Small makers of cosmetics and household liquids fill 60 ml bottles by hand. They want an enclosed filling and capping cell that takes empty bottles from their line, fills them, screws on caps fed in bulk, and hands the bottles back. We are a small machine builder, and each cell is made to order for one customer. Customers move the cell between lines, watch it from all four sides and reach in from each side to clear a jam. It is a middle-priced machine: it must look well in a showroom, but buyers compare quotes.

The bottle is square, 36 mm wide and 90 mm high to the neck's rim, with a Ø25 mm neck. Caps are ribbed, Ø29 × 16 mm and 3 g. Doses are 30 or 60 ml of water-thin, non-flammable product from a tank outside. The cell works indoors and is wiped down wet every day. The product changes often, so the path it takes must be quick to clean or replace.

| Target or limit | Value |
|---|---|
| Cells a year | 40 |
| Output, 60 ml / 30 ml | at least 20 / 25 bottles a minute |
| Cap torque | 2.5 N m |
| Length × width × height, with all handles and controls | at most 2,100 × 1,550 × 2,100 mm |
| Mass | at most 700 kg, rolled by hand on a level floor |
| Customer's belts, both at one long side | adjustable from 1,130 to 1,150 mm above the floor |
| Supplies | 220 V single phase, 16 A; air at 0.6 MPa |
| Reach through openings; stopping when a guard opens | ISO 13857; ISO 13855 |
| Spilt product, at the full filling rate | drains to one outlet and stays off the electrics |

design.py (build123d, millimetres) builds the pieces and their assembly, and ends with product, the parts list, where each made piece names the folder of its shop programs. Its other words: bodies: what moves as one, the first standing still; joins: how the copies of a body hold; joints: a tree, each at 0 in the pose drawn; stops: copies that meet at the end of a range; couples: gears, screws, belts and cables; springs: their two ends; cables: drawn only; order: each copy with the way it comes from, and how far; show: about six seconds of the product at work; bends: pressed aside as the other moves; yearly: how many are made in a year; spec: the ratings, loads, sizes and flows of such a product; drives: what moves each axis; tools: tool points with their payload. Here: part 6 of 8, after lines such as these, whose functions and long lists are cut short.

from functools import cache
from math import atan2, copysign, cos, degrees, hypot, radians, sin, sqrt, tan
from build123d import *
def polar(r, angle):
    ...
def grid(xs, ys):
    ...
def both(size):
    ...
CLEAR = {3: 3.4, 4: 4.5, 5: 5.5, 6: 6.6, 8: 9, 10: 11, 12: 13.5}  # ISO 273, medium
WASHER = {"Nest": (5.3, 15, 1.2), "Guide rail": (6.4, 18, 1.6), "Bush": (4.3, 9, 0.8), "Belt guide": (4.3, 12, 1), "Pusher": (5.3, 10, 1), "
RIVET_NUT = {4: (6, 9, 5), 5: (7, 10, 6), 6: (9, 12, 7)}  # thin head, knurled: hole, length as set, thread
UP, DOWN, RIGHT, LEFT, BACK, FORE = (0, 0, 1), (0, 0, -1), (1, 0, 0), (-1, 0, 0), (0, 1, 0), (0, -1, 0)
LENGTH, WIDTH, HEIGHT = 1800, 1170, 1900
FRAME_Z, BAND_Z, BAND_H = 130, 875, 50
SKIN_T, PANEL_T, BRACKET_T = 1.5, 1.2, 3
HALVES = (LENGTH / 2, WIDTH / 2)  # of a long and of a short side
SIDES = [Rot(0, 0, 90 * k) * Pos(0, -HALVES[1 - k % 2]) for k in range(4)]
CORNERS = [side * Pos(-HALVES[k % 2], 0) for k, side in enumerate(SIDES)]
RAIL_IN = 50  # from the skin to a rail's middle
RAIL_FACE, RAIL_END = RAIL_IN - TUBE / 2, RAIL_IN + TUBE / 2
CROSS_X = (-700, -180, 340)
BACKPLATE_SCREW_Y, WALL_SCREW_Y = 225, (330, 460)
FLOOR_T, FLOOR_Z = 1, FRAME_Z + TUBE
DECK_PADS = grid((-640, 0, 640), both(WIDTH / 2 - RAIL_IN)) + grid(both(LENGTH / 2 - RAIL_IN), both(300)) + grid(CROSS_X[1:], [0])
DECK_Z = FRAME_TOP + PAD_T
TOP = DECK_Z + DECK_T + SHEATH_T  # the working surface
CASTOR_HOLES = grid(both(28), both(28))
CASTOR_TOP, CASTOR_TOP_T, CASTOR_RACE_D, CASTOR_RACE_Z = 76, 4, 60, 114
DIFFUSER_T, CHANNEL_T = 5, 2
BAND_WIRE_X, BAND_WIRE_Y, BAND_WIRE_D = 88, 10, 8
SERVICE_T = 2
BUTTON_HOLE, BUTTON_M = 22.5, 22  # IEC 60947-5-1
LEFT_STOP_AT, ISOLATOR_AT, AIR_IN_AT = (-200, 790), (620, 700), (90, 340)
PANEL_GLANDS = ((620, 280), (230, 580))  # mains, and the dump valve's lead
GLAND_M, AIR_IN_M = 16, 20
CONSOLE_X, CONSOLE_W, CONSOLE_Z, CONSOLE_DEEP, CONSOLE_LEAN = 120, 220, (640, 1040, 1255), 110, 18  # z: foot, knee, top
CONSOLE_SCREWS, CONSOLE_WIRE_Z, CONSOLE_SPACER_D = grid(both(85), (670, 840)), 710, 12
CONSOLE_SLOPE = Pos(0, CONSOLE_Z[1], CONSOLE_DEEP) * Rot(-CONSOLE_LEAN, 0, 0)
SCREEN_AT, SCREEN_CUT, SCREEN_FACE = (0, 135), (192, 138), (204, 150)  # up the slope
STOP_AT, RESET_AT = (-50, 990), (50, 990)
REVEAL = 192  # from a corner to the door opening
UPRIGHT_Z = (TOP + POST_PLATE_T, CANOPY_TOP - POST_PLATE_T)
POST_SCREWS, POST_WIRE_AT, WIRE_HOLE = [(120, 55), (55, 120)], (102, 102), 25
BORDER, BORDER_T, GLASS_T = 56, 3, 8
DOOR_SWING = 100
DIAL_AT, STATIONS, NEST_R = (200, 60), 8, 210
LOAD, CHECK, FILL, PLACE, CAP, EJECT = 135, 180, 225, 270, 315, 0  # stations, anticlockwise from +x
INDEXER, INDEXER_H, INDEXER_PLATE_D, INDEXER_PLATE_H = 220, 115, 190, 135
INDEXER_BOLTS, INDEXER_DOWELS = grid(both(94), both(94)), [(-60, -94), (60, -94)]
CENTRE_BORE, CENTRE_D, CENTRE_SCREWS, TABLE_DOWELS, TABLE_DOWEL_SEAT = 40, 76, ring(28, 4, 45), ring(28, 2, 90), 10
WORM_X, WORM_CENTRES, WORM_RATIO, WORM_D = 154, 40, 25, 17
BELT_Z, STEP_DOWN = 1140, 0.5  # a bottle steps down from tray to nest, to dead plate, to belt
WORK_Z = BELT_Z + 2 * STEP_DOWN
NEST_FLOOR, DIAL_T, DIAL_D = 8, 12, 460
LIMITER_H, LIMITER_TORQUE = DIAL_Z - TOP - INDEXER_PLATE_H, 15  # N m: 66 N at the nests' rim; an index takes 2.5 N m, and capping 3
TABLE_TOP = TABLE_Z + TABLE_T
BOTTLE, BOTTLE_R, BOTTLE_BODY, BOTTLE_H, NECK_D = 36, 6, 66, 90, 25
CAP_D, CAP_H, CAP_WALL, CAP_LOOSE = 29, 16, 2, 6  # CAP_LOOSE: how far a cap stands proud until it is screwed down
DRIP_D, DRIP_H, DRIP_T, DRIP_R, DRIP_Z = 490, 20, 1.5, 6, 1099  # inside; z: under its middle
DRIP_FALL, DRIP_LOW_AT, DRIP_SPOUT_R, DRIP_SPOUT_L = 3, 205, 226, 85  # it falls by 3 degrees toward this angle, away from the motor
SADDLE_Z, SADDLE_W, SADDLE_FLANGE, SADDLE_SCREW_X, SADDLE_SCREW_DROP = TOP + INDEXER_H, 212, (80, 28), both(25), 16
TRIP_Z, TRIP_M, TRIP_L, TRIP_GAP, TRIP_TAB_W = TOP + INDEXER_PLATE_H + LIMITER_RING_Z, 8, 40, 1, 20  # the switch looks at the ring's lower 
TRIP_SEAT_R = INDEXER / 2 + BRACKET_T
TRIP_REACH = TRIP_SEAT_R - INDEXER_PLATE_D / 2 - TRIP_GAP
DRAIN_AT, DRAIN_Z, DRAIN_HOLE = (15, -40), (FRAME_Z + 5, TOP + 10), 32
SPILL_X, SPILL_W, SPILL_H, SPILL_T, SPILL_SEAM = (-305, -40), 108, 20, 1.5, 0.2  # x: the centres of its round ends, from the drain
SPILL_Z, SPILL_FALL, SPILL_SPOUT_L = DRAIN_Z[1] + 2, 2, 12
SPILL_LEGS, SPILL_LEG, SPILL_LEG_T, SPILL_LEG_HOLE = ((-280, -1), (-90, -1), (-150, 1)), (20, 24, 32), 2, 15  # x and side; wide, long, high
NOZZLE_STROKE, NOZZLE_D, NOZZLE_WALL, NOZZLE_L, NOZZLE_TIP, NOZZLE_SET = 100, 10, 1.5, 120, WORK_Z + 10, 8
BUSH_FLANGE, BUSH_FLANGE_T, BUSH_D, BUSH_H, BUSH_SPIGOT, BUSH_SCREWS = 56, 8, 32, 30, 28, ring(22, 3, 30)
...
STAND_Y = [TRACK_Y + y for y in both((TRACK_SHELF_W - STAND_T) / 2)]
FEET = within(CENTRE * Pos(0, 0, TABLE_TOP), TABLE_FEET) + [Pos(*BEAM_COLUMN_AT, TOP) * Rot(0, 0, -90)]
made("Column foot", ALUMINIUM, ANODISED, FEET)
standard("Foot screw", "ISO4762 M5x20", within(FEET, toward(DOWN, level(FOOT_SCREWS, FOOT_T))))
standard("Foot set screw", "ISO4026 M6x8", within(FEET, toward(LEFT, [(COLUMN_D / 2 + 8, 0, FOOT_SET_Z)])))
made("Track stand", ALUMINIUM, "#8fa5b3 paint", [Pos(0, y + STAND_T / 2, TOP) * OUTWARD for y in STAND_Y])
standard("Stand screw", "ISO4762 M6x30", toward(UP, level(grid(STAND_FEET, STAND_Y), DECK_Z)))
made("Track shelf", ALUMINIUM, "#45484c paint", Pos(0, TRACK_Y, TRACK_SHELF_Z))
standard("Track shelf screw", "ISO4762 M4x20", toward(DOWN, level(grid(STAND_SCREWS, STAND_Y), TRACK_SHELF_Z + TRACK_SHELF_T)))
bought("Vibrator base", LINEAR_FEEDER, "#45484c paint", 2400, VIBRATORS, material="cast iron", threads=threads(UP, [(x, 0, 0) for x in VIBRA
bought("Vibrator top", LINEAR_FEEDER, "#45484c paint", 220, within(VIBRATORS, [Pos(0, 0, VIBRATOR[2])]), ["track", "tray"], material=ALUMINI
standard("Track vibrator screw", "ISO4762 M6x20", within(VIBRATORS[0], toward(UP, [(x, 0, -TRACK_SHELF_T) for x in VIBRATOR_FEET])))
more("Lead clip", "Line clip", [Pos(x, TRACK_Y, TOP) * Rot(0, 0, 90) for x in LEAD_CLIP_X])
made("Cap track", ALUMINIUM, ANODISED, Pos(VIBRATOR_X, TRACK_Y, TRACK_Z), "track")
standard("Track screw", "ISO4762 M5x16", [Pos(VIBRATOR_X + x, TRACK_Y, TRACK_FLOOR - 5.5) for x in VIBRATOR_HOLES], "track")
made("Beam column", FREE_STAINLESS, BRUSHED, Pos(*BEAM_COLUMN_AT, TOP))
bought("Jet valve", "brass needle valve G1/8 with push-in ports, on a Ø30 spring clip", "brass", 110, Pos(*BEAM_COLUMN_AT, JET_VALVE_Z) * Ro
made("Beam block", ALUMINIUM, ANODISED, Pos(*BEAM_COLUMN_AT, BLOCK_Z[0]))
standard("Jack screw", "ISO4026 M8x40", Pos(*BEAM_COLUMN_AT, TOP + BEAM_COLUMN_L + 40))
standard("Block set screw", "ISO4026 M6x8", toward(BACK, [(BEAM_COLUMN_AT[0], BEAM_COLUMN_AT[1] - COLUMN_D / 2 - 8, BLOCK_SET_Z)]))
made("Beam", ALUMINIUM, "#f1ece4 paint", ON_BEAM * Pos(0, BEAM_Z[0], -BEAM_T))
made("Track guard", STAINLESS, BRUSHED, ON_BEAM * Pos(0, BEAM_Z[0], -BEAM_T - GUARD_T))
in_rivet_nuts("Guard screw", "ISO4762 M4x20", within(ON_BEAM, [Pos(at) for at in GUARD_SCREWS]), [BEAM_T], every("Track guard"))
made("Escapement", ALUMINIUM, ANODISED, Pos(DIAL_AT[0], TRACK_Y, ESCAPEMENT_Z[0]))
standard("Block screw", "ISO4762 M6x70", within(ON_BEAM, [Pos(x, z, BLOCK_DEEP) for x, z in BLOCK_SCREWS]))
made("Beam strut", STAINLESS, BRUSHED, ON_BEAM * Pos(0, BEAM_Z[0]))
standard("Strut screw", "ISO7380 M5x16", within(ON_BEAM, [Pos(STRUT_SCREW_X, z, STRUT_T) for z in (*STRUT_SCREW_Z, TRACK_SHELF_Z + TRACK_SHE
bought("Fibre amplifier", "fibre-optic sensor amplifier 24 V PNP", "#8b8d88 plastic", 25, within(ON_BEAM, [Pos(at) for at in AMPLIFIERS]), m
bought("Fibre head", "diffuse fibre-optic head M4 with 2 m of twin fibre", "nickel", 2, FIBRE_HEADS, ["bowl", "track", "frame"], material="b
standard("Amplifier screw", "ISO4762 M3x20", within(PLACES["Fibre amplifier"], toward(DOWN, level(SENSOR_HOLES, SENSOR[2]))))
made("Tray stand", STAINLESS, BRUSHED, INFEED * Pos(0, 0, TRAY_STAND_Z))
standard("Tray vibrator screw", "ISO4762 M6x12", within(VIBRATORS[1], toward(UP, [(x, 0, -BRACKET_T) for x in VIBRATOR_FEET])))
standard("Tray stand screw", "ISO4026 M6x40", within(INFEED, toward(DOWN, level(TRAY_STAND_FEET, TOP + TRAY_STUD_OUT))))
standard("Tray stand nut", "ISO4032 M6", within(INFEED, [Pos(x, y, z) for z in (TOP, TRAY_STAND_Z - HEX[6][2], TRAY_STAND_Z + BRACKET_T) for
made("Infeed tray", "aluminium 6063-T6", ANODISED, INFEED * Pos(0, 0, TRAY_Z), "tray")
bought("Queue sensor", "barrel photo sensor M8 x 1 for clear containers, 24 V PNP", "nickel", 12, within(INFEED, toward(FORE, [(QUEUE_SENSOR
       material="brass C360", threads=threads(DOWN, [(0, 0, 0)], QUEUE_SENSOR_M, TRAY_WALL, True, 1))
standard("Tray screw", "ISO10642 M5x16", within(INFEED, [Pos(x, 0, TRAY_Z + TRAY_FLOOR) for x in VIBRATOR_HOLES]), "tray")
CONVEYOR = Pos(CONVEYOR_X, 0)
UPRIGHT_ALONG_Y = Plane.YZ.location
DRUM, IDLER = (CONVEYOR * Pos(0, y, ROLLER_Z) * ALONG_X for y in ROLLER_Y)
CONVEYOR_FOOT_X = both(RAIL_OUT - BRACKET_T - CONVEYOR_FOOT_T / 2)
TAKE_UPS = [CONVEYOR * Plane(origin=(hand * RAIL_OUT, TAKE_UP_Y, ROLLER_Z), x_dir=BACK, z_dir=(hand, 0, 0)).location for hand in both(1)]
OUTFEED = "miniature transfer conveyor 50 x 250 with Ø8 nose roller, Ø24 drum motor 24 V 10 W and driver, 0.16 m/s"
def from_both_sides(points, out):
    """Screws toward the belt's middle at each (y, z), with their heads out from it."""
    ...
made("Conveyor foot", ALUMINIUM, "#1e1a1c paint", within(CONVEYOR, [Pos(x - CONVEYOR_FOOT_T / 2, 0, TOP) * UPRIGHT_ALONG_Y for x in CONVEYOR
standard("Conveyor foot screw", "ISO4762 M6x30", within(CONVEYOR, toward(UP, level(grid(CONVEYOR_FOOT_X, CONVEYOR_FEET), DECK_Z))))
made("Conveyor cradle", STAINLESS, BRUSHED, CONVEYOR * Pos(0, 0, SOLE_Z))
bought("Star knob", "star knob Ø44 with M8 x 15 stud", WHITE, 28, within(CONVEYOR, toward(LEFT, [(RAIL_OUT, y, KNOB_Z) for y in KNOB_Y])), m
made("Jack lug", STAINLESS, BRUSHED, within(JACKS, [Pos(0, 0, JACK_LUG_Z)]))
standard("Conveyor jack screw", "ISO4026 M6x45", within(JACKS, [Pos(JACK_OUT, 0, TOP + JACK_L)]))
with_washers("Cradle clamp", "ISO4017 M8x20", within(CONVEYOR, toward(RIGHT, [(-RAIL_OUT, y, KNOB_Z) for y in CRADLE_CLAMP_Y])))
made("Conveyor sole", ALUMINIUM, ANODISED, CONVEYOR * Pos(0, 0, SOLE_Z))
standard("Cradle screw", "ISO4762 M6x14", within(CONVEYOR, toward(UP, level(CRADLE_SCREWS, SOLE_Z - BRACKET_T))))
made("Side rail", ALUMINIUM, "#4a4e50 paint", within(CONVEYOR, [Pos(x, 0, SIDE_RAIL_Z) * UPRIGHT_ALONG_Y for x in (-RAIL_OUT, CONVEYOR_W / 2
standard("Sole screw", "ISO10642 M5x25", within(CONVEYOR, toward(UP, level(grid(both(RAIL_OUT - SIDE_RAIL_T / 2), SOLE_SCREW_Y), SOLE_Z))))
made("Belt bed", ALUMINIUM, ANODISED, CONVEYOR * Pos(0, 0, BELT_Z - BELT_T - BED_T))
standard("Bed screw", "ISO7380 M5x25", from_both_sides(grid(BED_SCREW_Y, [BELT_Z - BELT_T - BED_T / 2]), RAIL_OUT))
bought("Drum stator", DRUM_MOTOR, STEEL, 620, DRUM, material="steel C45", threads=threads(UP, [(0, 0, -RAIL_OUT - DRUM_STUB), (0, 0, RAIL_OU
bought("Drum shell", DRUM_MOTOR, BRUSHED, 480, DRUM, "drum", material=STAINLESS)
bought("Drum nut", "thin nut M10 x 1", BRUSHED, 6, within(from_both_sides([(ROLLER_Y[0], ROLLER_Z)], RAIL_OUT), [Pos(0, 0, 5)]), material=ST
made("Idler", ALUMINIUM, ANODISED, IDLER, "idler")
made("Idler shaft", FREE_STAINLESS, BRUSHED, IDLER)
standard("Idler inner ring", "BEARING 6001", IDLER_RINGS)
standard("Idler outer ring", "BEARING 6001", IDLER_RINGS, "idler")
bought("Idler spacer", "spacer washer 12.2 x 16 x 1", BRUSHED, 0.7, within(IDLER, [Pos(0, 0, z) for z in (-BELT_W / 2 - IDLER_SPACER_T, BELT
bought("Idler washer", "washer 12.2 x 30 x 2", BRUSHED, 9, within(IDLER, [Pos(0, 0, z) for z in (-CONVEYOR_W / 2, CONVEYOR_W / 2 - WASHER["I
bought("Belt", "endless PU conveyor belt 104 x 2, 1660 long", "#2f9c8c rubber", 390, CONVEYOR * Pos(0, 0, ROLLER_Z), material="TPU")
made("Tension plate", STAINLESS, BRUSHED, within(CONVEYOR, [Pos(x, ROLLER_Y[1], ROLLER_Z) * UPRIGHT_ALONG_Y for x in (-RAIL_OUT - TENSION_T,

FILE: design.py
standard("Idler screw", "ISO4762 M6x30", from_both_sides([(ROLLER_Y[1], ROLLER_Z)], RAIL_OUT + TENSION_T))
standard("Tension screw", "ISO7380 M5x16", from_both_sides([(ROLLER_Y[1] + TENSION_SCREW_Y, ROLLER_Z)], RAIL_OUT + TENSION_T))
made("Take up block", FREE_STAINLESS, BRUSHED, TAKE_UPS)
more("Take up block screw", "Rail screw", within(TAKE_UPS, [Pos(0, z, TAKE_UP_BAR) for z in TAKE_UP_HOLES]))
more("Take up screw", "Conveyor jack screw", within(TAKE_UPS, toward(RIGHT, [(ROLLER_Y[1] + TENSION_PLATE[0][0] - JACK_L - TAKE_UP_Y, 0, TAKE_UP_OUT)])))
made("End cover", STAINLESS, BRUSHED, CONVEYOR * Pos(0, 0, END_COVER_Z[0]))
standard("End cover screw", "ISO7380 M4x10", from_both_sides(END_COVER_SCREWS, RAIL_OUT + SKIN_T))
made("Dead plate", STAINLESS, BRUSHED, CONVEYOR * Pos(0, 0, BELT_Z - BELT_T))
standard("Dead plate screw", "ISO7380 M4x10", [CONVEYOR * Pos(SIDE_RAIL_T / 2 - RAIL_OUT, y, BELT_Z + STEP_DOWN) for y in DEAD_PLATE_SCREWS])
made("Outfeed plate", STAINLESS, BRUSHED, CONVEYOR * Pos(0, 0, BELT_Z - BELT_T))
bought("Outfeed frame", OUTFEED, "white paint", 520, CONVEYOR, material=ALUMINIUM, threads=threads(DOWN, level(OUTFEED_TAPS, BELT_Z - BELT_T), 4, 10))
bought("Outfeed nose", OUTFEED, BRUSHED, 15, CONVEYOR * Pos(0, *OUTFEED_AXES[0]) * ALONG_X, "outfeed nose", material=STAINLESS)
bought("Outfeed drum", OUTFEED, BRUSHED, 55, CONVEYOR * Pos(0, *OUTFEED_AXES[1]) * ALONG_X, "outfeed", material=STAINLESS)
bought("Outfeed belt", OUTFEED, "#f2f2f0 rubber", 30, CONVEYOR, material="TPU")
more("Outfeed screw", "Dead plate screw", within(CONVEYOR, toward(DOWN, level(grid(both(OUTFEED_SCREW_X), OUTFEED_SCREW_Y), BELT_Z - STEP_DOWN))))
GUIDE_SEATS = within(CONVEYOR, [Pos(hand * x, y, BELT_Z - STEP_DOWN) for x, y in BELT_GUIDE_SCREWS for hand in both(1)])
bought("Guide spacer", "nylon spacer 4.3 x 10 x 4", WHITE, 0.3, GUIDE_SEATS, material="PA6")
made("Belt guide", "acrylic", "clear", [CONVEYOR * Pos(0, 0, BELT_Z - STEP_DOWN + GUIDE_SPACER[2] + BELT_GUIDE_T / 2) * Rot(0, turn, 0) for turn in (0, 180)])
with_washers("Belt guide", "ISO7380 M4x25", within(GUIDE_SEATS, [Pos(0, 0, GUIDE_SPACER[2] + BELT_GUIDE_T)]))

# ---------------------------------------------------------------- The work

NESTED = (LOAD, CHECK, FILL, PLACE, CAP)
QUEUED = 4

bought("Bottle", "square PET bottle 60 ml", "clear", 12, [AT[angle] * Pos(NEST_R, 0, WORK_Z) for angle in NESTED] + [AT[LOAD] * Pos(NEST_R + (k + 1) * (BOTTLE + 1), 0, TRAY_Z + TRAY_FLOOR) for k in range(QUEUED)],
       ["dial"] * (len(NESTED) - 1) + ["finished bottle"] + ["tray"] * QUEUED, material="PET", prop=True)
bought("Bottle cap", "screw cap Ø29", WHITE, 3, [AT[CAP] * Pos(NEST_R, 0, TRACK_FLOOR - CAP_LOOSE)] + [Pos(DIAL_AT[0] - 10 * (k > 0) - k * (CAP_D + 5), TRACK_Y, TRACK_FLOOR) for k in range(QUEUED)],
       ["finished bottle", "frame"] + ["track"] * (QUEUED - 1), material="PP", prop=True)

# ---------------------------------------------------------------- Electrical bay and air

BAY = Pos(0, BACKPLATE_Y) * OUTWARD  # x as in the machine, y the height, z out of the backplate
AIR = Pos(WALL_X, 0) * UPRIGHT_ALONG_Y  # x along the machine's y, y the height, z out of the air plate
REAR, LEFT_END = SIDES[2] * OUTWARD, SIDES[3] * OUTWARD
CONSOLE = REAR * Pos(CONSOLE_X, 0, WASHER["Console"][2])
BUTTONS = [CONSOLE * Pos(*STOP_AT, CONSOLE_DEEP + PANEL_T), LEFT_END * Pos(LEFT_STOP_AT), CONSOLE * Pos(*RESET_AT, CONSOLE_DEEP + PANEL_T)]
BEHIND_PANEL, BEHIND_SERVICE = Pos(0, 0, -PANEL_T), REAR * Pos(0, 0, -SERVICE_T)
BUTTON_THREAD = dict(way=DOWN, points=[(0, 0, 0)], m=BUTTON_M, depth=14, pitch=1.5)
DECK_GLANDS = {"pump": (-290, 210), "infeed": (-300, 440), "motor": (215, 283), "dwell": (-10, 123), "drum": (400, -438), "jet": (275, -375), "bowl": seen(FEEDER, [FEEDER_WIRE_AT])[0],
               "trip": (385, 45), "outfeed": (CONVEYOR_X - OUTFEED_SCREW_X, 430), "infeed port": (PORT_X[0], 490), "outfeed port": (PORT_X[1], 490)}
HOUSING_WIRE = (HOUSING_X - HOUSING_DEEP / 2, HOUSING_WIRE_Y)
# Each lug's tongue points along its x: backplate, frame and deck; then the five panels and the feeder's housing
EARTH_SEATS = [BAY * Pos(EARTH_AT) * Rot(0, 0, 90), *[Plane(origin=at, x_dir=FORE, z_dir=DOWN).location for at in ((CROSS_X[0], BACKPLATE_SCREW_Y, BAND_Z), (*DECK_EARTH_AT, DECK_Z))]]
EARTH_STUDS = [side * INWARD * Pos(-x, z, (SERVICE_T if name == "Service panel" else PANEL_T) + STUD_FLANGE_T) * Rot(0, 0, 90) for (name, side), (x, z) in zip(PANELS.items(), PANEL_EARTH_AT)]
EARTH_STUDS.append(HOUSING * Pos(*on_housing([HOUSING_EARTH_AT])[0], HOUSING_T + STUD_FLANGE_T) * Rot(0, 0, -90))
CONDUIT_ENDS = within(CONDUIT, [Pos(0, 0, CONDUIT_RISE[0]) * Rot(180, 0, 0), Pos(CONDUIT_R, 0, CONDUIT_RISE[1]) * Rot(0, CONDUIT_BEND, 0) * Pos(-CONDUIT_R, 0, CONDUIT_END)])
GEAR_NAMES = {"Mains terminals": ("terminal row L, N and ten PE ways, 16 A", "#8f949a plastic", 120), "Main breaker": ("circuit breaker 2-pole C16 with 30 mA residual trip", WHITE, 260),
              "Contactor": ("contactor 18 A with 24 V coil and mirror contacts", "#dcdcd8 plastic", 480), "Power supply": ("power supply 24 V 20 A 480 W", ANODISED, 1500),
              "Fuse terminals": ("fused terminal row 24 V, a 20 A feed and 8 ways to 10 A", "#8f949a plastic", 260), "Controller": ("programmable controller 24 V, 36 inputs, 24 transistor outputs, 4 pulse axes, RS-485", "#3a3d42 plastic", 650),
              "Safety relay": ("safety relay 24 V, two channels, monitored reset", "yellow plastic", 220), "Signal terminals": ("three-tier sensor terminal row, 32 ways", "#8f949a plastic", 480),
              "Mains filter": ("mains filter 250 V 16 A", "tin", 450), "Inverter": ("inverter 220 V 0.4 kW 2.5 A with brake output and safe torque off", "#3a3d42 plastic", 900),
              "Servo drive": ("servo drive 220 V 200 W, 1.6 A, 5.8 A peak, with brake output and safe torque off", "#3a3d42 plastic", 850)}

made("Backplate", GALVANISED, "zinc steel", Pos(0, BACKPLATE_Y, BAY_Z[0]))
made("Bay divider", GALVANISED, "zinc steel", Pos(WALL_X, 0, BAY_Z[0]) * Rot(0, 0, 180))
made("Air plate", GALVANISED, "zinc steel", Pos(WALL_X, 0, BAY_Z[1]) * Rot(0, 180, 0))
bought("Bay shim", "slotted shims 25 x 25 x 0.5 for M5, as many as fill the gap", BRUSHED, 12, [Pos(x, y, BAY_Z[1]) for x, y in BAY_SCREWS], material=STAINLESS)
in_rivet_nuts("Bay screw", "ISO4762 M5x16", [at for way, z in ((DOWN, BAY_Z[0] + WALL_T), (UP, BAY_Z[1] - WALL_T)) for at in toward(way, level(BAY_SCREWS, z))],
              [WALL_T + FLOOR_T, WALL_T + BAY_SHIM_T], [members[CROSS_X.index(x)] for members in (CROSS_LOW, CROSS_HIGH) for x, _ in BAY_SCREWS])
bought("Din rail", "top-hat rail EN 60715 35 x 7.5", "zinc steel", 160, within(BAY, [Pos(sum(DIN_X) / 2, z) for z in DIN_Z]), material=GALVANISED)
in_rivet_nuts("Din rail screw", "ISO7380 M4x10", within(PLACES["Din rail"], [Pos(x, 0, DIN_T) for x in DIN_SCREW_X]), [DIN_T], every("Backplate"))
bought("Cable duct", "slotted wiring duct 40 x 80", "#9aa0a6 plastic", 170, within(BAY, [Pos(sum(DIN_X) / 2, z) for z in DUCT_Z]), material="PVC")
in_rivet_nuts("Duct screw", "ISO7380 M4x12", within(PLACES["Cable duct"], [Pos(x, 0, DUCT_T) for x in DUCT_SCREW_X]), [DUCT_T], every("Backplate"))
for name, (xs, row, *_) in RAIL_GEAR.items():
    bought(name, GEAR_NAMES[name][0] + ", with rail clip", *GEAR_NAMES[name][1:], within(BAY, [Pos(x, DIN_Z[row]) for x in each(xs)]), material="PC V0")
for name, (xs, *_) in PLATE_GEAR.items():
    bought(name, *GEAR_NAMES[name], within(BAY, [Pos(x, DRIVE_Z) for x in each(xs)]), material=ALUMINIUM)
in_rivet_nuts("Drive screw", "ISO4762 M4x12", within(BAY, [Pos(x, z, EAR_T) for name in PLATE_GEAR for x, z in drive_screws(name)]), [EAR_T], every("Backplate"))
bought("Edge trim", "self-adhesive edge trim for 2 mm sheet, 860 long", BLACK, 20, BAY, material="PVC")
bought("Earth lug", "ring terminal M5 for 2.5 mm2, on a toothed washer", "tin", 1, EARTH_SEATS + EARTH_STUDS, material="copper")
in_rivet_nuts("Earth screw", "ISO4762 M5x12", within(EARTH_SEATS[:2], [Pos(0, 0, LUG_T)]), [LUG_T], ["Backplate-1", CROSS_HIGH[0]])
standard("Deck earth screw", "ISO4762 M5x12", EARTH_SEATS[2] * Pos(0, 0, LUG_T))
bought("Earth stud", "earthing weld stud M5 x 12, with a Ø12 flange that seats the lug", BRUSHED, 3, EARTH_STUDS, material=STAINLESS, threads=threads(UP, [(0, 0, 0)], 5, 12, True))
standard("Earth nut", "ISO4032 M5", within(EARTH_STUDS, [Pos(0, 0, LUG_T)]))
standard("Board standoff", "STANDOFF M3x12", within(BAY * Pos(BOARD_AT), [Pos(x, y, -BACKPLATE_T) for x, y in BOARD_HOLES]))
made("Light board", "FR4", "green", BAY * Pos(*BOARD_AT, STANDOFF_H))
standard("Board screw", "ISO4762 M3x8", within(PLACES["Board standoff"], [Pos(0, 0, BACKPLATE_T + STANDOFF_H + BOARD_T)]))
bought("Valve manifold", "manifold of four 5/2 valves, a 3/2 valve, a vacuum ejector and a supply tap, 24 V 1 W each, push-in ports", ANODISED, 1100, AIR * Pos(MANIFOLD_AT), material=ALUMINIUM)
in_rivet_nuts("Manifold screw", "ISO4762 M4x30", within(PLACES["Valve manifold"], [Pos(x, y, MANIFOLD[2]) for x, y in MANIFOLD_HOLES]), [MANIFOLD[2]], every("Air plate"))
bought("Air unit", "filter regulator G1/4, 0.6 MPa, with gauge and 24 V dump valve", "#c9ccd0 paint", 750, REAR * Pos(AIR_UNIT_AT), material="aluminium A380")
in_rivet_nuts("Air unit screw", "ISO4762 M4x12", within(PLACES["Air unit"], [Pos(x, y, EAR_T) for x, y in AIR_UNIT_HOLES]), [EAR_T], every("Service panel"))
bought("Console washer", "thick washer DIN 7349 6.4 x 17 x 3", BRUSHED, 4.6, within(REAR * Pos(CONSOLE_X, 0), [Pos(at) for at in CONSOLE_SCREWS]), material=STAINLESS)
made("Console body", STAINLESS, BRUSHED, CONSOLE)
made("Console spacer", ALUMINIUM, ANODISED, within(CONSOLE, [Pos(x, z, PANEL_T) for x, z in CONSOLE_SCREWS]))
standard("Console screw", "ISO7380 M6x16", within(BEHIND_SERVICE * Pos(CONSOLE_X, 0), toward(UP, level(CONSOLE_SCREWS, 0))))
made("Console lid", STAINLESS, BRUSHED, CONSOLE)
standard("Console lid screw", "ISO7380 M6x12", within(CONSOLE, toward(DOWN, level(CONSOLE_SCREWS, CONSOLE_DEEP + PANEL_T))))
bought("Touch screen", "touch screen 7 inch, 24 V 8 W, with panel clips", "#23262b plastic", 560, CONSOLE * CONSOLE_SLOPE * Pos(*SCREEN_AT, PANEL_T), material="PC-ABS V0")
bought("Stop button", "emergency stop head Ø40 for a 22 mm hole, latching", "red plastic", 35, BUTTONS[:2], material="PA6", threads=threads(male=True, **BUTTON_THREAD))
bought("Reset button", "push button head for a 22 mm hole", "blue plastic", 18, BUTTONS[2], material="PA6", threads=threads(male=True, **BUTTON_THREAD))
bought("Contact block", "two-channel contact block 24 V 3 A with fixing collar", BLACK, 40, within(BUTTONS, [BEHIND_PANEL]), material="PA6", threads=threads(**BUTTON_THREAD))
bought("Isolator knob", "lockable isolator handle for a 22 mm hole", "red plastic", 50, REAR * Pos(ISOLATOR_AT), material="PA6", threads=threads(male=True, **BUTTON_THREAD))

bought("Isolator", "load isolator 2-pole 250 V 20 A with fixing collar", BLACK, 130, BEHIND_SERVICE * Pos(ISOLATOR_AT), material="PA6", threads=threads(**BUTTON_THREAD))
bought("Mains gland", "cable gland M16 with strain relief", "#8f949a plastic", 9, [REAR * Pos(at) for at in PANEL_GLANDS], material="PA6", threads=threads(DOWN, [(0, 0, 0)], GLAND_M, 8, True, 1.5))
bought("Gland nut", "lock nut M16 x 1.5", "#8f949a plastic", 2, [BEHIND_SERVICE * Pos(at) for at in PANEL_GLANDS], material="PA6", threads=threads(DOWN, [(0, 0, 0)], GLAND_M, 5, pitch=1.5))
bought("Air inlet", "bulkhead union M20 x 1.5, Ø8 push-in", "nickel", 45, REAR * Pos(AIR_IN_AT), material="brass CW617N", threads=threads(DOWN, [(0, 0, 0)], AIR_IN_M, 8, True, 1.5))
bought("Inlet nut", "lock nut M20 x 1.5", "nickel", 10, BEHIND_SERVICE * Pos(AIR_IN_AT), material="brass CW617N", threads=threads(DOWN, [(0, 0, 0)], AIR_IN_M, 5, pitch=1.5))
bought("Deck gland", "sealed cable gland M16", "nickel", 22, [Pos(x, y, TOP) for x, y in DECK_GLANDS.values()], material="brass CW617N", threads=threads(DOWN, [(0, 0, 0)], GLAND_DECK_M, 8, True, 1.5))
bought("Deck bush", "ribbed push-in cable bush for a Ø25 hole", BLACK, 4, toward(DOWN, level(POST_WIRES, UPRIGHT_Z[0])) + [CONSOLE * Pos(0, CONSOLE_WIRE_Z, PANEL_T)] + CONDUIT_ENDS, material="PA6")
more("Hose bush", "Deck bush", SIDES[2] * Pos(-HOSE_X, BORDER_T, HOSE_Z) * OUTWARD)
bought("Channel bush", "ribbed push-in cable bush for a Ø8 hole", BLACK, 0.2, [side * Pos(HALVES[k % 2] - BAND_WIRE_X, RAIL_FACE - BAND_WIRE_Y, BAND_Z + CHANNEL_T) for k, side in enumerate(SIDES)], material="PA6")
bought("Housing gland", "sealed cable gland M25 with a six-hole insert", "nickel", 48, Pos(*HOUSING_WIRE, TOP), material="brass CW617N", threads=threads(DOWN, [(0, 0, 0)], HOUSING_GLAND_M, 8, True, 1.5))

# ---------------------------------------------------------------- Drip tray, spill pan and drain

SADDLE = CENTRE * Pos(0, 0, SADDLE_Z)
DRIP = CENTRE * Pos(0, 0, DRIP_Z + DRIP_T) * Rot(0, 0, DRIP_LOW_AT) * Rot(0, DRIP_FALL, 0)
SPILL, DRAIN = Pos(*DRAIN_AT, SPILL_Z) * Rot(0, SPILL_FALL, 0), Pos(*DRAIN_AT, TOP + GASKET_SET)

made("Drip saddle", STAINLESS, BRUSHED, SADDLE)
made("Drip collar", STAINLESS, BRUSHED, SADDLE * Pos(0, 0, BRACKET_T))
made("Drip tray", STAINLESS, BRUSHED, DRIP)
made("Drip spout", STAINLESS, BRUSHED, DRIP * Pos(DRIP_SPOUT_R, 0, -DRIP_T - DRIP_SPOUT_L))
more("Saddle screw", "Cradle screw", within(SADDLE, toward(BACK, [(x, -TRIP_SEAT_R, -SADDLE_SCREW_DROP) for x in SADDLE_SCREW_X])))
bought("Trip switch", "inductive proximity sensor M8 x 1, 2 mm range, 24 V PNP", "nickel", 15, within(CENTRE, toward(LEFT, [(TRIP_SEAT_R, 0, TRIP_Z)])),
       material="brass C360", threads=threads(DOWN, [(0, 0, 0)], TRIP_M, TRIP_REACH, True, 1))
made("Spill pan floor", STAINLESS, BRUSHED, SPILL)
made("Spill pan wall", STAINLESS, BRUSHED, SPILL * Pos(0, 0, SPILL_T))
made("Spill pan spout", STAINLESS, BRUSHED, SPILL * Pos(0, 0, -SPILL_SPOUT_L))
made("Spill pan leg", STAINLESS, BRUSHED, [Pos(*DRAIN_AT, TOP) * Pos(x, side * SPILL_W / 2) * Rot(0, 0, 90 - 90 * side) for x, side in SPILL_LEGS])

SPILL_SCREWS = [seen(leg, [(0, SPILL_LEG_HOLE)])[0] for leg in PLACES["Spill pan leg"]]
more("Spill pan screw", "Floor screw", toward(DOWN, level(SPILL_SCREWS, TOP + SPILL_LEG_T)))
made("Drain pipe", STAINLESS, BRUSHED, Pos(*DRAIN_AT, DRAIN_Z[0]))
more("Drain flange", "Conduit flange", DRAIN)
more("Drain gasket", "Conduit gasket", DRAIN * Pos(0, 0, -GASKET_SET))
more("Drain screw", "Conduit screw", within(DRAIN, toward(DOWN, level(CONDUIT_SCREWS, CONDUIT_FLANGE_T))))
bought("Drain bush", "ribbed push-in bush for a Ø32 hole", BLACK, 1.5, Pos(*DRAIN_AT, FLOOR_Z + FLOOR_T), material="PA6")

# ---------------------------------------------------------------- Cable ways

MAST, CABLE_POST = CENTRE * Pos(*polar(MAST_R, MAST_AT), TABLE_TOP), CAPPER * Pos(CABLE_POST_AT)
SLIDE_PLATES = [CABLE_POST * Pos(0, 0, CABLE_POST_L) * Rot(0, 0, CABLE_POST_ARM), Pos((PLACES["Lift adapter"][0] * Pos(ADAPTER_TAP_X, ADAPTER_TOP, ADAPTER_T / 2)).position) * Rot(0, 0, ADAPTER_ARM)]
MAST_PLATES = [MAST * Pos(0, 0, MAST_L + k * GLAND_PLATE_T) * Rot(0, 0, angle) for k, angle in enumerate(MAST_ARMS)]
LOOP_BODIES = ["frame", "frame", "capper", "transfer"]

made("Cable spine", SHEET_ALUMINIUM, ANODISED, [Pos(SPINE_X, SPINE_Y, WAY_Z) * Rot(0, 0, turn) for turn in (180, 0)])
made("Cable branch", SHEET_ALUMINIUM, ANODISED, [Pos(x, SPINE_Y + side * ((WAY_W + BRANCH_L) / 2 + 1), WAY_Z) * Rot(0, 0, 90) for x, side in BRANCHES])
made("Cable riser", SHEET_ALUMINIUM, ANODISED, Pos(RISER_X, 0))
RISER_SEATS = toward(FORE, [(RISER_X + x, BACKPLATE_Y + BACKPLATE_T + RISER_T, z) for x, z in RISER_SCREWS])
more("Riser screw", "Duct screw", RISER_SEATS)
rivet_nuts(4, RISER_SEATS, [RISER_T], every("Backplate"))
WAYS = {"Cable spine": (SPINE_HANGERS, WAY_T), "Cable branch": (BRANCH_HANGERS, WAY_T), "Cable riser": (RISER_HANGERS, RISER_T)}
WAY_SEATS = [point for name, (holes, t) in WAYS.items() for at in PLACES[name] for point in level(seen(at, holes), WAY_Z - t)]
WAY_HANGERS = [(x, y) for x, y, _ in WAY_SEATS]
bought("Way hanger", "hexagon spacer M5 x 120, male and female", ANODISED, 27, [Pos(x, y, WAY_Z) for x, y in WAY_HANGERS],
       material=ALUMINIUM, threads=threads(UP, [(0, 0, WAY_DROP)], 5, 10, True) + threads(UP, [(0, 0, 0)], 5, 12))
more("Way screw", "Channel screw", toward(UP, WAY_SEATS))
bought("Bore bush", "ribbed push-in cable bush for a Ø40 hole", BLACK, 3, toward(DOWN, [(*DIAL_AT, TABLE_TOP)]) + toward(UP, [(*DIAL_AT, DECK_Z)]), material="PA6")
made("Cable mast", ALUMINIUM, ANODISED, MAST)
made("Cable post", ALUMINIUM, ANODISED, CABLE_POST, "capper")
more("Cable post screw", "Guide post screw", within(CABLE_POST, toward(UP, [(0, 0, -CARRIER_T)])), "capper")
made("Gland plate", ALUMINIUM, ANODISED, MAST_PLATES + SLIDE_PLATES, LOOP_BODIES)
more("Mast screw", "Guide post screw", MAST_PLATES[-1] * Pos(0, 0, GLAND_PLATE_T))
more("Gland plate screw", "Guide post screw", within(SLIDE_PLATES, [Pos(0, 0, GLAND_PLATE_T)]), LOOP_BODIES[2:])
bought("Loop gland", "strain relief gland M20 with split multi-hole insert and flared mouth", "#8f949a plastic", 14, within(PLACES["Gland plate"], [Pos(GLAND_REACH, 0, GLAND_PLATE_T)]), LOOP_BODIES,
       material="PA6", threads=threads(DOWN, [(0, 0, 0)], LOOP_GLAND_M, GLAND_PLATE_T, True, 1.5))

# ---------------------------------------------------------------- Rivet nuts

for m, seats in NUT_SEATS.items():
    hole, length, thread = RIVET_NUT[m]
    bought(f"Rivet nut M{m}", f"blind rivet nut M{m}, thin head, knurled, for a Ø{hole} hole", BRUSHED, round((hole * hole - m * m) * length * 6.2e-3, 1), [at for at, _ in seats],
           material=STAINLESS, threads=threads(UP, [(0, 0, -length)], m, thread))

# ---------------------------------------------------------------- What the deck carries: (size, points)

DECK_TAPS = [(8, POST_FOOT_SCREWS + seen(CENTRE, INDEXER_BOLTS)),
             (6, seen(Pos(PUMP_AT), PUMP_FEET) + seen(INFEED, TRAY_STAND_FEET) + [(HOUSING_X - HOUSING_DEEP / 2, y) for y in HOUSING_FEET] + grid([HOSE_X], HOSE_CLIP_Y) + grid(LEAD_CLIP_X, [TRACK_Y])),
             (5, seen(FEET[-1], FOOT_SCREWS) + SPILL_SCREWS),
             (4, seen(LIFT, BUSH_SCREWS) + seen(CONDUIT, CONDUIT_SCREWS) + seen(DRAIN, CONDUIT_SCREWS))]
DECK_DOWELS = [(8, seen(CENTRE, INDEXER_DOWELS))]
DECK_HOLES = [(CLEAR[6], GUIDE_POSTS + seen(LIFT, LIFT_SCREWS) + grid(STAND_FEET, STAND_Y) + seen(CONVEYOR, grid(CONVEYOR_FOOT_X, CONVEYOR_FEET))),
              (CLEAR[8], seen(FEEDER, DRIVE_FEET)),
              (GLAND_DECK_M, list(DECK_GLANDS.values())),
              (HOUSING_GLAND_M, [HOUSING_WIRE]),
              (WIRE_HOLE, POST_WIRES),
              (CONDUIT_D + 3, [CONDUIT_AT, DRAIN_AT]),
              (BUSH_SPIGOT + 3, seen(LIFT, [(0, 0)])),
              (CENTRE_BORE, [DIAL_AT])]

# ================================================================ What holds what


def some(name, *numbers):
    return [f"{name}-{n}" for n in numbers]


def joined(how, these, those):
    """The copies of two pieces or lists in step; the shorter list is shared out evenly."""
    a, b = (every(x) if isinstance(x, str) else x for x in (these, those))
    n = max(len(a), len(b))
    return [[a[k * len(a) // n], b[k * len(b) // n], how] for k in range(n)]


def at_corners(name, rail):
    return [[f"{name}-{k + 1}", of_side(rail, side), "weld"] for k in range(4) for side in (k - 1, k)]


def side_under(x, y):
    return (2 if y > 0 else 0) if abs(y) == HALVES[1] - RAIL_IN else (1 if x > 0 else 3)


FOOT_PLATES, TOP_PLATES = every("Post plate")[:4], every("Post plate")[4:]
PAD_RAILS = [CROSS_HIGH[CROSS_X.index(x)] if y == 0 else of_side("top rail", side_under(x, y)) for x, y in DECK_PADS]
PANES = [f"{LEAF_WORDS[k]} pane-{(hand > 0) + 1}" for k, hand in LEAVES]
NESTED_IN = [f"Nest-{list(AT).index(angle) + 1}" for angle in NESTED]

JOINS = [
    # Frame; the deck is the jig that holds its pads while they are tacked
    *at_corners("Leg", "bottom rail"), *at_corners("Leg", "top rail"), *at_corners("Castor plate", "bottom rail"), *at_corners("Corner cover", "bottom rail"),
    *[[member, rail, "weld"] for members, name in ((CROSS_LOW, "Long bottom rail"), (CROSS_HIGH, "Long top rail")) for member in members for rail in every(name)],
    *joined("weld", "Deck pad", PAD_RAILS), *joined("weld", "Corner rib", "Leg"), *joined("weld", "Corner cover", "Corner rib"),
    *joined("glue", "Deck sheath", "Deck"), *joined("press", "Drain bush", "Floor pan"),
    *[[copy, wall, "crimp"] for m, seats in NUT_SEATS.items() for copy, (_, wall) in zip(every(f"Rivet nut M{m}"), seats)],
    # Cabinet; diffusers and lenses sit on foam tape, which gives with heat and is cut to change a strip
    *joined("glue", "Type plate", ["Corner cover-2"]), *joined("snap", "Grille", "Front panel"), *joined("snap", "Touch screen", "Console lid"),
    *joined("glue", "Long band strip", "Long channel"), *joined("glue", "Short band strip", "Short channel"),
    *[[f"Band diffuser-{k + 1}", of_side("channel", side), "glue"] for k in range(4) for side in (k - 1, k)],
    # Canopy
    *joined("weld", "Upright", FOOT_PLATES), *joined("weld", "Upright", TOP_PLATES), *joined("weld", "Light bar", FOOT_PLATES), *joined("weld", "Light bar", TOP_PLATES),
    *joined("weld", "Upright", [of_side("head rail", side) for side in CHEEK_SIDES]), *[[bar, rail, "weld"] for bar in every("Roof bar") for rail in every("Long head rail")],
    *joined("weld", CHEEK_COPIES, "Upright"), *joined("weld", "Hinge block", every("Upright") + [f"Upright-{k + 1}" for k in SILL_CHEEKS]),
    *joined("glue", "Post strip", "Light bar"), *joined("glue", "Lamp strip", "Light bar"), *joined("glue", "Post lens", CHEEK_COPIES), *joined("glue", "Lamp diffuser", "Post cover"),
    *joined("glue", every("Jamb seal") + every("Upper jamb seal"), [f"Upright-{k + 1}" for k in sorted(range(len(CHEEKS)), key=SILL_CHEEKS.count)]),
    *[[f"{word} seal-{2 * n + 1 + high}", f"{word} head rail-{n + 1}" if high else "Deck sheath-1", "glue"] for word in ("Long", "Short") for n in (0, 1) for high in (0, 1)],
    # Doors
    *joined("glue", [copy.replace("pane", "door frame") for copy in PANES], PANES),
    *joined("glue", "Long sill frame", "Long sill pane"), *joined("glue", "Short sill frame", "Short sill pane"), *joined("glue", "Port pad", "Long sill pane"),
    *joined("clamp", "Pane clamp", [f"{LEAF_WORDS[CHEEK_SIDES[k] % 2]} sill pane-1" for k in SILL_CHEEKS]),
    *joined("clamp", "Hinge clamp", [PANES[DOORS.index(door)] for door in HINGE_DOORS]),
    *joined("glue", "Door magnet", PANES), *joined("glue", "Port tag", "Port cover"), *joined("press", "Hose bush", "Long sill pane"),
    # Dial and stations
    *joined("press", "Indexer dowel", "Deck"), *joined("press", "Limiter dowel", "Indexer plate"), *joined("press", "Hub dowel", "Limiter flange"), *joined("press", "Nest pin", "Dial"),
    *joined("press", "Table dowel", "Centre post"), *joined("press", "Rod pin", "Lift rod"),
    *joined("clamp", "Lift coupling", "Ball screw"), *joined("clamp", "Lift coupling", "Lift rotor"),
    *joined("press", "Spindle inner ring", "Spindle"), *joined("press", "Drive pin", "Spindle"),
    *joined("clamp", "Spindle coupling", "Spindle"), *joined("clamp", "Spindle coupling", "Planet carrier"),
    # Drip tray and spill pan: TIG welded all round, ground smooth and leak tested
    *joined("weld", "Drip collar", "Drip saddle"), *joined("weld", "Drip tray", "Drip collar"), *joined("weld", "Drip spout", "Drip tray"),
    *joined("weld", "Spill pan wall", "Spill pan floor"), *joined("weld", "Spill pan spout", "Spill pan floor"), *joined("weld", "Spill pan leg", "Spill pan wall"),
    *joined("weld", "Drain pipe", "Drain flange"),
    # Feeders and conveyor
    *joined("weld", "Bowl floor", "Bowl wall"), *joined("weld", "Bowl spiral", "Bowl wall"), *joined("weld", "Bowl outlet", "Bowl wall"),
    *joined("weld", "Bowl outlet", "Bowl spiral"), *joined("weld", "Bowl chute", "Track guard"),
    *joined("weld", "Bowl wiper", "Bowl wall"), *joined("weld", "Blow pipe", "Bowl wall"), *joined("weld", "Conduit", "Conduit flange"),
    *joined("clamp", "Jet valve", "Beam column"), *joined("press", "Idler outer ring", "Idler"), *joined("weld", "Jack lug", "Conveyor cradle"),
    # Electrics
    *joined("weld", "Earth stud", [f"{name}-1" for name in (*PANELS, "Feeder housing")]), *joined("press", "Board standoff", "Backplate"), *joined("glue", "Edge trim", "Backplate"),
    *joined("press", "Deck bush", ["Deck-1"] * 4 + ["Service panel-1"] + ["Conduit-1"] * 2), *joined("press", "Channel bush", [of_side("channel", k) for k in range(4)]),
    *joined("press", "Bore bush", ["Station table-1", "Deck-1"]),
    *[[copy, f"Din rail-{row + 1}", "clamp"] for name, (_, row, *_) in RAIL_GEAR.items() for copy in every(name)],
    # The work; the finished bottle's cap is screwed on, not laid on
    *joined("rests", every("Bottle")[:len(NESTED) - 1], NESTED_IN[:-1]), *joined("rests", every("Bottle")[len(NESTED):], "Infeed tray"),
    *joined("rests", every("Bottle cap"), [f"Bottle-{len(NESTED)}", "Escapement-1", *["Cap track-1"] * (QUEUED - 1)]),
]

# ================================================================ What moves

SHAKE, BOWL_SHAKE = 0.3, 0.15


def joint(name, kind, on, place, travel=None, way=UP, **words):
    """A joint along a direction of a place; the body that it moves has its name."""
    axis = (place * Pos(way)).position - place.position
    return {"name": name, "type": kind, "on": on, "moves": name, "at": list(place.position), "axis": list(axis), **({"range": list(travel)} if travel else {}), **words}


def stops(name, travel, *pairs, start=0):
    return [{"joint": name, "at": at, "between": pair} for at, pair in zip((start, travel), pairs * 2)]


def cylinder(name):
    return [f"{name} cylinder-1", f"{name} rods-1"]


def geared(follows, drive, ratio, *between):
    return {"follows": follows, "drive": drive, "ratio": ratio, "between": list(between), "unit": True}


def driven(name, by, rated, peak, speed, brake=False):
    return {"joint": name, "by": by, "rated": rated, "peak": peak, "speed": speed, "brake": brake}


DOOR_HINGES = [HINGE_DOORS.index(door) for door in DOORS]
THROW = (cos(radians(PACK_LEAN)), 0, sin(radians(PACK_LEAN)))
CLEAR_OF_BOTTLE = {"nozzle": NOZZLE_STROKE}

JOINTS = [
    joint("dial", "hinge", "frame", INDEXER_BASE * Pos(0, 0, INDEXER_H), after=CLEAR_OF_BOTTLE),
    joint("cam", "hinge", "frame", CAM_AXIS, way=RIGHT),
    joint("dial rotor", "hinge", "frame", DIAL_MOTOR, way=BACK),
    joint("nozzle", "slide", "frame", LIFT * Pos(0, 0, TOP), (-OVERTRAVEL, NOZZLE_STROKE + OVERTRAVEL)),
    joint("lift screw", "hinge", "frame", SCREW_AXIS * Pos(0, 0, SUPPORT_Z)),
    joint("pump rotor", "hinge", "frame", PUMP),
    joint("transfer", "slide", "frame", TRANSFER, (0, TRANSFER_STROKE)),
    joint("cup", "slide", "transfer", CAP_LIFT, (0, CAP_LIFT_STROKE)),
    joint("capper", "slide", "frame", CAPPER_BASE * Pos(0, 0, SLIDE_25["dead"]), (0, CAPPER_STROKE), DOWN),
    joint("spindle", "hinge", "capper", CAPPER, way=DOWN),
    joint("capper rotor", "hinge", "capper", CAPPER_MOTOR),
    joint("chuck", "slide", "spindle", CAPPER * Pos(0, 0, DRIVE_PIN_Z), (0, CHUCK_FLOAT)),
    joint("pusher", "slide", "frame", EJECTOR, (0, EJECT_STROKE)),
    # A loose bottle, which only its nest and the pusher guide
    joint("finished bottle", "slide", "dial", AT[CAP] * Pos(NEST_R, 0, WORK_Z), (0, EJECT_PUSH), RIGHT, comes_out=True, after={**CLEAR_OF_BOTTLE, "dial": 360 / STATIONS}),
    joint("bowl", "screw", "frame", BOWL, both(BOWL_SHAKE), pitch=round(radians(360) * PACK_R * tan(radians(PACK_LEAN)))),
    *[joint(name, "slide", "frame", at * Pos(0, 0, VIBRATOR[2]), (0, SHAKE), THROW) for name, at in zip(("track", "tray"), VIBRATORS)],
    joint("drum", "hinge", "frame", DRUM),
    joint("idler", "hinge", "frame", IDLER),
    joint("outfeed", "hinge", "frame", PLACES["Outfeed drum"][0]),
    joint("outfeed nose", "hinge", "frame", PLACES["Outfeed nose"][0]),
    # Shut, a leaf is held by the magnet in its switch; open, it swings freely
    *[joint(door, "hinge", "frame", HINGE_PINS[k], (0, DOOR_SWING), DOWN, holds_by="hand") for door, k in zip(DOORS, DOOR_HINGES)],
    *[joint(f"swivel {k + 1}", "hinge", "frame", at * Pos(0, 0, CASTOR_RACE_Z), holds_by=[f"Castor fork-{k + 1}", f"Castor top-{k + 1}"]) for k, at in enumerate(FORKS)],
    *[joint(f"wheel {k + 1}", "hinge", f"swivel {k + 1}", at, holds_by=[f"Castor wheel-{k + 1}", f"Castor fork-{k + 1}"]) for k, at in enumerate(PLACES["Castor wheel"])],
]
STOPS = [
    *stops("nozzle", NOZZLE_STROKE + OVERTRAVEL, ["Runner-1", "Bumper-1"], ["Runner-1", "Bumper-2"], start=-OVERTRAVEL),
    *stops("transfer", TRANSFER_STROKE, cylinder("Transfer")), *stops("cup", CAP_LIFT_STROKE, cylinder("Cap lift")),
    *stops("capper", CAPPER_STROKE, cylinder("Capper")), *stops("pusher", EJECT_STROKE, cylinder("Ejector")),
    *stops("chuck", CHUCK_FLOAT, ["Chuck-1", "Drive pin-1"]),
    *[stop for n, (door, k) in enumerate(zip(DOORS, DOOR_HINGES)) for stop in stops(door, DOOR_SWING, [f"Door magnet-{n + 1}", f"Door switch-{n + 1}"], [PANES[n].replace("pane", "door frame"), f"Hinge base-{k + 1}"])],
]
COUPLES = [
    # One cam turn gives one step; the dial really moves for 270 degrees of it and dwells for 90
    geared("cam", "dial", STATIONS, "Indexer cam-1", "Indexer plate-1"),
    geared("dial rotor", "cam", WORM_RATIO, "Dial rotor-1", "Indexer cam-1"),
    geared("lift screw", "nozzle", -360 / BALL_SCREW_LEAD, "Ball screw-1", "Ball nut-1"),
    geared("capper rotor", "spindle", GEARBOX_RATIO, "Capper rotor-1", "Planet carrier-1"),
    {"follows": "idler", "drive": "drum", "between": ["Idler-1", "Drum shell-1"], "belt": "Belt-1"},
    {"follows": "outfeed nose", "drive": "outfeed", "between": ["Outfeed nose-1", "Outfeed drum-1"], "belt": "Outfeed belt-1"},
]
DRIVES = [
    driven("dial", ["Dial stator-1", "Dial rotor-1"], LIMITER_TORQUE, LIMITER_TORQUE, 99, brake=True),  # motor and gearing would give 50, and 87 at peak
    driven("nozzle", ["Lift stator-1", "Lift rotor-1"], 180, 540, 200, brake=True),
    driven("pump rotor", ["Pump case-1", "Pump rotor-1"], 0.6, 1.2, 3600),
    driven("transfer", cylinder("Transfer"), 90, 120, 300),
    driven("cup", cylinder("Cap lift"), 90, 120, 200),
    driven("capper", cylinder("Capper"), 225, 290, 150, brake=True),
    driven("spindle", ["Capper stator-1", "Capper rotor-1"], 3, 9, 3600),
    driven("pusher", cylinder("Ejector"), 90, 120, 200),
    driven("bowl", ["Feeder magnet-1", "Feeder armature-1"], 8, 12, 60),
    driven("track", ["Vibrator base-1", "Vibrator top-1"], 40, 60, 95),
    driven("tray", ["Vibrator base-2", "Vibrator top-2"], 40, 60, 95),
    driven("drum", ["Drum stator-1", "Drum shell-1"], 1.5, 3, 330),
    driven("outfeed", ["Outfeed frame-1", "Outfeed drum-1"], 0.2, 0.4, 720),
]
TOOLS = [
    {"on": "Nest-1", "at": list((NESTS[0] * Pos(0, 0, NEST_FLOOR)).position), "payload_kg": 0.3},
    {"on": "Nozzle-1", "at": list(PLACES["Nozzle"][0].position), "payload_kg": 0.1},
    {"on": "Suction cup-1", "at": list((PLACES["Suction cup"][0] * Pos(0, 0, -CUP_H)).position), "payload_kg": 0.05},
    {"on": "Chuck-1", "at": list(PLACES["Chuck"][0].position), "payload_kg": 0.05},
]
SPRINGS = [{"copy": "Chuck spring-1", "from": ["spindle", list((CAPPER * Pos(0, 0, SPINDLE_Z[1])).position)], "to": ["chuck", list(PLACES["Chuck spring"][0].position)]}]

# One cycle: fill, pick a cap and screw down the one before; index; place the cap, and push the finished bottle on to the belt, which stands while the pusher is out.
# The nozzle dives with its thrust limited to 40 N, and the pump turns back a little after each dose.
# The dial steps only while eleven bottles queue behind a seated one and the belt has room.
SHOW = [
    {"light": True, "seconds": 0.3},
    {"move": {"nozzle": NOZZLE_STROKE, "pump rotor": 3600, "transfer": TRANSFER_STROKE, "capper": CAPPER_STROKE, "chuck": CHUCK_SEATED, "drum": -240, "outfeed": -540}, "seconds": 1},
    {"move": {"cup": CAP_LIFT_STROKE, "spindle": 720, "pump rotor": 3570, "drum": -380, "outfeed": -860}, "seconds": 0.6},
    {"move": {"cup": 0, "capper": 0, "chuck": 0, "drum": -520, "outfeed": -1180}, "seconds": 0.6},
    {"move": {"dial": 360 / STATIONS, "transfer": 0, "drum": -720, "outfeed": -1620}, "seconds": 0.9},
    {"move": {"nozzle": 0, "cup": CAP_LIFT_STROKE, "pusher": EJECT_STROKE, "finished bottle": EJECT_PUSH}, "seconds": 0.8},
    {"move": {"nozzle": NOZZLE_STROKE, "pump rotor": 6480, "cup": 0, "pusher": 0}, "seconds": 0.8},
    {"move": {"right door A": DOOR_SWING, "right door B": DOOR_SWING}, "seconds": 1.2},
]

# ================================================================ Order of assembly


def copies(names):
    return [copy for name in ([names] if isinstance(names, str) else names) for copy in (every(name) if name in COPIES else [name])]


def place_of(copy):
    name, number = copy.rsplit("-", 1)
    return PLACES[name][int(number) - 1]


def direction(place, way):
    return tuple(round(c, 4) + 0 for c in ((place * Pos(way)).position - place.position).normalized())


def first(*names):
    return [{"put": copies(names)}]


def put(names, way, travel):
    return [{"put": copies(names), "from": list(way), "travel": travel}]


def led_in(names, *moves):
    return [{"put": copies(names), "path": [list(move) for move in moves]}]


def singly(names, way, travel):
    return [step for copy in copies(names) for step in put(copy, way, travel)]


def fit(names, travel, way=UP):
    """Each copy comes from a direction of its own place; those that come the same way share a step."""
    ways = {}
    for copy in copies(names):
        ways.setdefault(direction(place_of(copy), way), []).append(copy)
    return [step for way, alike in ways.items() for step in put(alike, way, travel)]


def drive(*names, then=()):
    """Screws, each along its own axis; then: the further moves that lead out of the machine."""
    steps = []
    for name in names:
        length = int(PIECES[copies(name)[0].rsplit("-", 1)[0]]["bought"].split("x")[-1]) + 5
        for step in fit(name, length):
            steps += led_in(step["put"], [c * length for c in step["from"]], *then) if then else [step]
    return steps


def nuts_of(*names):
    return [copy for m, seats in NUT_SEATS.items() for copy, (_, wall) in zip(every(f"Rivet nut M{m}"), seats) if wall in copies(names)]


def nuts_in(*names):
    """Sets the rivet nuts, piece by piece."""
    return [step for wall in copies(names) for step in fit(nuts_of(wall), 15)]


def earthed(n):
    return fit(f"Earth stud-{n}", 20) + fit(f"Earth lug-{len(EARTH_SEATS) + n}", 20) + fit(f"Earth nut-{n}", 20)


def moved(place, way, length):
    return [c * length for c in direction(place, way)]


def aside(name, *steps):
    return [{"group": name, "steps": [step for some_steps in steps for step in some_steps]}]


def unit(name):
    """All parts of the bought unit that a piece belongs to."""
    return [other for other in PIECES if PIECES[other].get("bought") == PIECES[name]["bought"]]


def on_body(name, body):
    return [copy for copy in every(name) if copy in BODIES[body]]


def share(name, k, count):
    return every(name)[k * count:(k + 1) * count]


def hung(names):
    """Trays and their screws come in below their places by the nearest open side; those behind the backplate by the rear."""
    ways = {}
    for copy in copies(names):
        x, y, _ = place_of(copy).position
        if abs(x) > HALVES[0] - REVEAL:
            way = (0, -copysign(WAY_W, y), 0), (copysign(REVEAL + WAY_W, x), 0, 0)
        else:
            way = ((0, -WIDTH if y < SPINE_Y - WAY_W and x > 0 else WIDTH, 0),)
        ways.setdefault(way, []).append(copy)
    return [step for way, alike in ways.items() for step in led_in(alike, (0, 0, -30), *way)]


OUT_OF_CORNER, INTO_CORNER = (-1, -1, 0), (1, 1, 0)
OUT_OF_SIDE = [direction(side, FORE) for side in SIDES]
UNDER_DECK, OVER_ROOF = [(0, 0, -400), (0, -WIDTH, 0)], (0, 0, 1000)

FRAME_ORDER = [
    *first("Leg"), *put("Long bottom rail", DOWN, 60), *put("Short bottom rail", DOWN, 60), *put(CROSS_LOW, DOWN, 60), *put("Castor plate", DOWN, 20),
    *put("Long top rail", UP, 60), *put("Short top rail", UP, 60), *put(CROSS_HIGH, UP, 60), *put("Deck pad", UP, 20),
    *nuts_in("Long bottom rail", "Short bottom rail", "Long top rail", "Short top rail", *CROSS_LOW), *led_in(nuts_of(*CROSS_HIGH), *UNDER_DECK),
    *put("Floor pan", FORE, WIDTH), *drive("Floor screw"), *fit("Corner rib", 80, OUT_OF_CORNER), *fit("Corner cover", 160, OUT_OF_CORNER),
    *[step for k in range(4) for step in put([f"Castor {part}-{k + 1}" for part in ("top", "fork", "wheel")], DOWN, 20)],
    *[step for k, screw in enumerate(every("Castor screw")) for step in led_in(screw, (0, 0, -12.5), moved(CASTORS[k // 4], (*CASTOR_HOLES[k % 4], 0), 70), (0, 0, -140))],
    *fit(["Long channel", "Short channel"], 40, FORE), *drive("Channel screw"), *[step for k, side in enumerate(SIDES) for step in led_in(f"Channel bush-{k + 1}", (0, 0, 8), moved(side, FORE, 40))],
    *fit(["Long band strip", "Short band strip"], 40),
    *[step for k, corner in enumerate(CORNERS) for step in put(f"Band diffuser-{k + 1}", direction(corner, OUT_OF_CORNER), 100)],
    *put("Drain bush", UP, 800), *aside("deck", first("Deck"), put("Way hanger", DOWN, 20)), *put("@deck", UP, 150), *drive("Deck screw"),
    *led_in(some("Earth lug", 2, 3), *UNDER_DECK), *drive("Earth screw-2", "Deck earth screw", then=UNDER_DECK),
    *put("Deck sheath", UP, 40), *put(["Deck gland", "Housing gland", "Line clip", "Lead clip"], UP, 30), *led_in("Bore bush-2", *UNDER_DECK),
    *aside("drain", first("Drain pipe"), put("Drain flange", UP, 20)), *put("Drain gasket", UP, 20), *put("@drain", UP, 850), *drive("Drain screw"),
    *put("Guide post", UP, 30), *drive("Guide post screw", then=UNDER_DECK),
]
LIFT_ORDER = [
    *aside("lift", first("Lift plate"), put("Profile rail", FORE, 20), drive("Rail screw"), put("Runner", UP, 200), fit("Bumper", 30), put("Limit switch", FORE, 40), drive("Limit screw"),
           put("Bearing shelf", FORE, 40), drive(share("Lift shelf screw", 0, 2)), put("Screw support", UP, 30), drive("Support screw"), put("Carriage", FORE, 60), drive("Carriage screw"),
           put(["Ball screw", "Ball nut"], UP, 260), drive("Ball nut screw"), put("Lock nut", DOWN, 60), put("Lift coupling", DOWN, 50), put("Motor shelf", FORE, 90), drive(share("Lift shelf screw", 1, 2)),
           put(["Lift stator", "Lift rotor"], DOWN, 40), drive("Lift servo screw", "Lift clamp screw")),
    *led_in("@lift", (0, 0, -80), (0, -560, 0)), *put("Bonded seal", UP, 20), *drive("Lift plate screw"),
    *aside("bush", first("Rod bush"), put("Wiper ring", UP, 20)), *put("Bush gasket", UP, 20), *put("@bush", UP, 30),
    *put("Lift rod", UP, 200), *put("Rod pin-1", FORE, 560), *put("Bush washer", UP, 30), *drive("Bush screw"),
    *led_in("Lift cover", (0, -100, 0), (0, 0, -80), (0, -460, 0)), *drive("Lift cover screw", then=UNDER_DECK),
]
DIAL_ORDER = [
    *aside("spill pan", first("Spill pan floor"), put("Spill pan spout", DOWN, 20), put("Spill pan wall", UP, 20), fit("Spill pan leg", 20, BACK)), *put("@spill pan", UP, 300), *drive("Spill pan screw"),
    *put("Indexer dowel", UP, 30), *put(unit("Indexer housing"), UP, 200), *drive("Indexer bolt"),
    *aside("drip tray", first("Drip saddle"), put("Drip collar", UP, 50), put("Drip tray", UP, 50), fit("Drip spout", 20, DOWN), fit("Trip switch", 200)), *put("@drip tray", UP, 300), *drive("Saddle screw"),
    *put("Limiter dowel", UP, 60), *put(unit("Limiter hub"), UP, 60), *drive("Limiter screw"), *put("Hub dowel", UP, 60),
    *aside("dial", first("Dial"), put("Dial upstand", UP, 30), drive("Upstand screw")), *put("@dial", UP, 30), *drive("Hub screw"),
    *put("Nest pin", UP, 30), *put("Nest", UP, 30), *put("Nest washer", UP, 40), *drive("Nest screw"), *put("Centre post", UP, 100), *put("Table dowel", UP, 100),
    *aside("table", first("Station table"), put(cylinder("Capper"), UP, 20), drive("Capper base screw")), *put("@table", UP, 150), *drive("Table screw"), *put("Bore bush-1", UP, 30),
    *put("Guide rail", UP, 300), *put("Guide rail washer", UP, 20), *drive("Guide rail screw"),
    *put("Sensor bracket", UP, 300), *drive("Sensor bracket screw"), *fit("Photo sensor", 20), *drive("Photo sensor screw"),
    *aside("ejector", first(*cylinder("Ejector")), fit("Pusher", 20), fit("Pusher washer", 20), drive("Pusher screw")), *put("Ejector spacer", UP, 300), *put("@ejector", UP, 300), *drive("Ejector screw"),
    *put("Column foot", UP, 300), *drive("Foot screw"), *put(["Station column", "Beam column", "Cable mast"], UP, 300), *drive("Foot set screw"), *put("Head plate", UP, 30), *drive("Head plate screw"),
    *put(cylinder("Transfer"), UP, 30), *drive("Transfer screw"), *put("Lift adapter", FORE, 30), *drive("Adapter screw"),
    *aside("cup", first(*cylinder("Cap lift")), put("Cup arm", DOWN, 20), drive("Cup arm screw"), put(unit("Suction cup"), DOWN, 20)), *put("@cup", FORE, 150), *drive("Cap lift screw"),
    *aside("spindle", first("Spindle"), put(["Spindle inner ring-1", "Spindle outer ring-1"], UP, 70), put(["Spindle spacer", "Outer spacer"], UP, 60), put(["Spindle inner ring-2", "Spindle outer ring-2"], UP, 40), put("Shaft circlip", UP, 30)),

    *aside("capper", first("Spindle housing"), put("@spindle", UP, 160), put("Bore circlip", UP, 60), put("Spindle coupling", UP, 60), put("Chuck spring", DOWN, 60), put("Chuck", DOWN, 40),
           fit("Drive pin", 40), put("Chuck liner", DOWN, 20), drive("Liner set screw"), put("Capper carrier", DOWN, 130), put(unit("Capper gearbox"), UP, 40), drive("Gearbox screw"), fit("Spindle clamp screw", 60)),
    *put("Capper riser", UP, 100), *put("@capper", UP, 220), *drive("Carrier screw"), *put("Cable post", UP, 260), *drive("Cable post screw"),
    *singly("Gland plate", UP, 260), *drive("Mast screw", "Gland plate screw"), *put("Loop gland", UP, 260),
    *singly(some("Bottle", 1, 2, 3), UP, 400),
    *[step for copy, lift in (("Bottle-4", 54), ("Bottle-5", 54), ("Bottle cap-1", 20)) for step in led_in(copy, (0, 0, lift), moved(place_of(copy), RIGHT, 70), (0, 0, 400))],
    *put("Nozzle arm", UP, 30), *fit("Rod pin-2", 30), *aside("nozzle", first("Nozzle"), put("Nozzle tip", DOWN, 20)), *put("@nozzle", UP, 140), *drive("Nozzle set screw"),
    *aside("pump", first("Pump bracket"), nuts_in("Pump bracket"), put(unit("Pump case"), FORE, 90), drive("Pump screw")), *put("@pump", UP, 200), *drive("Pump bracket screw"),
]
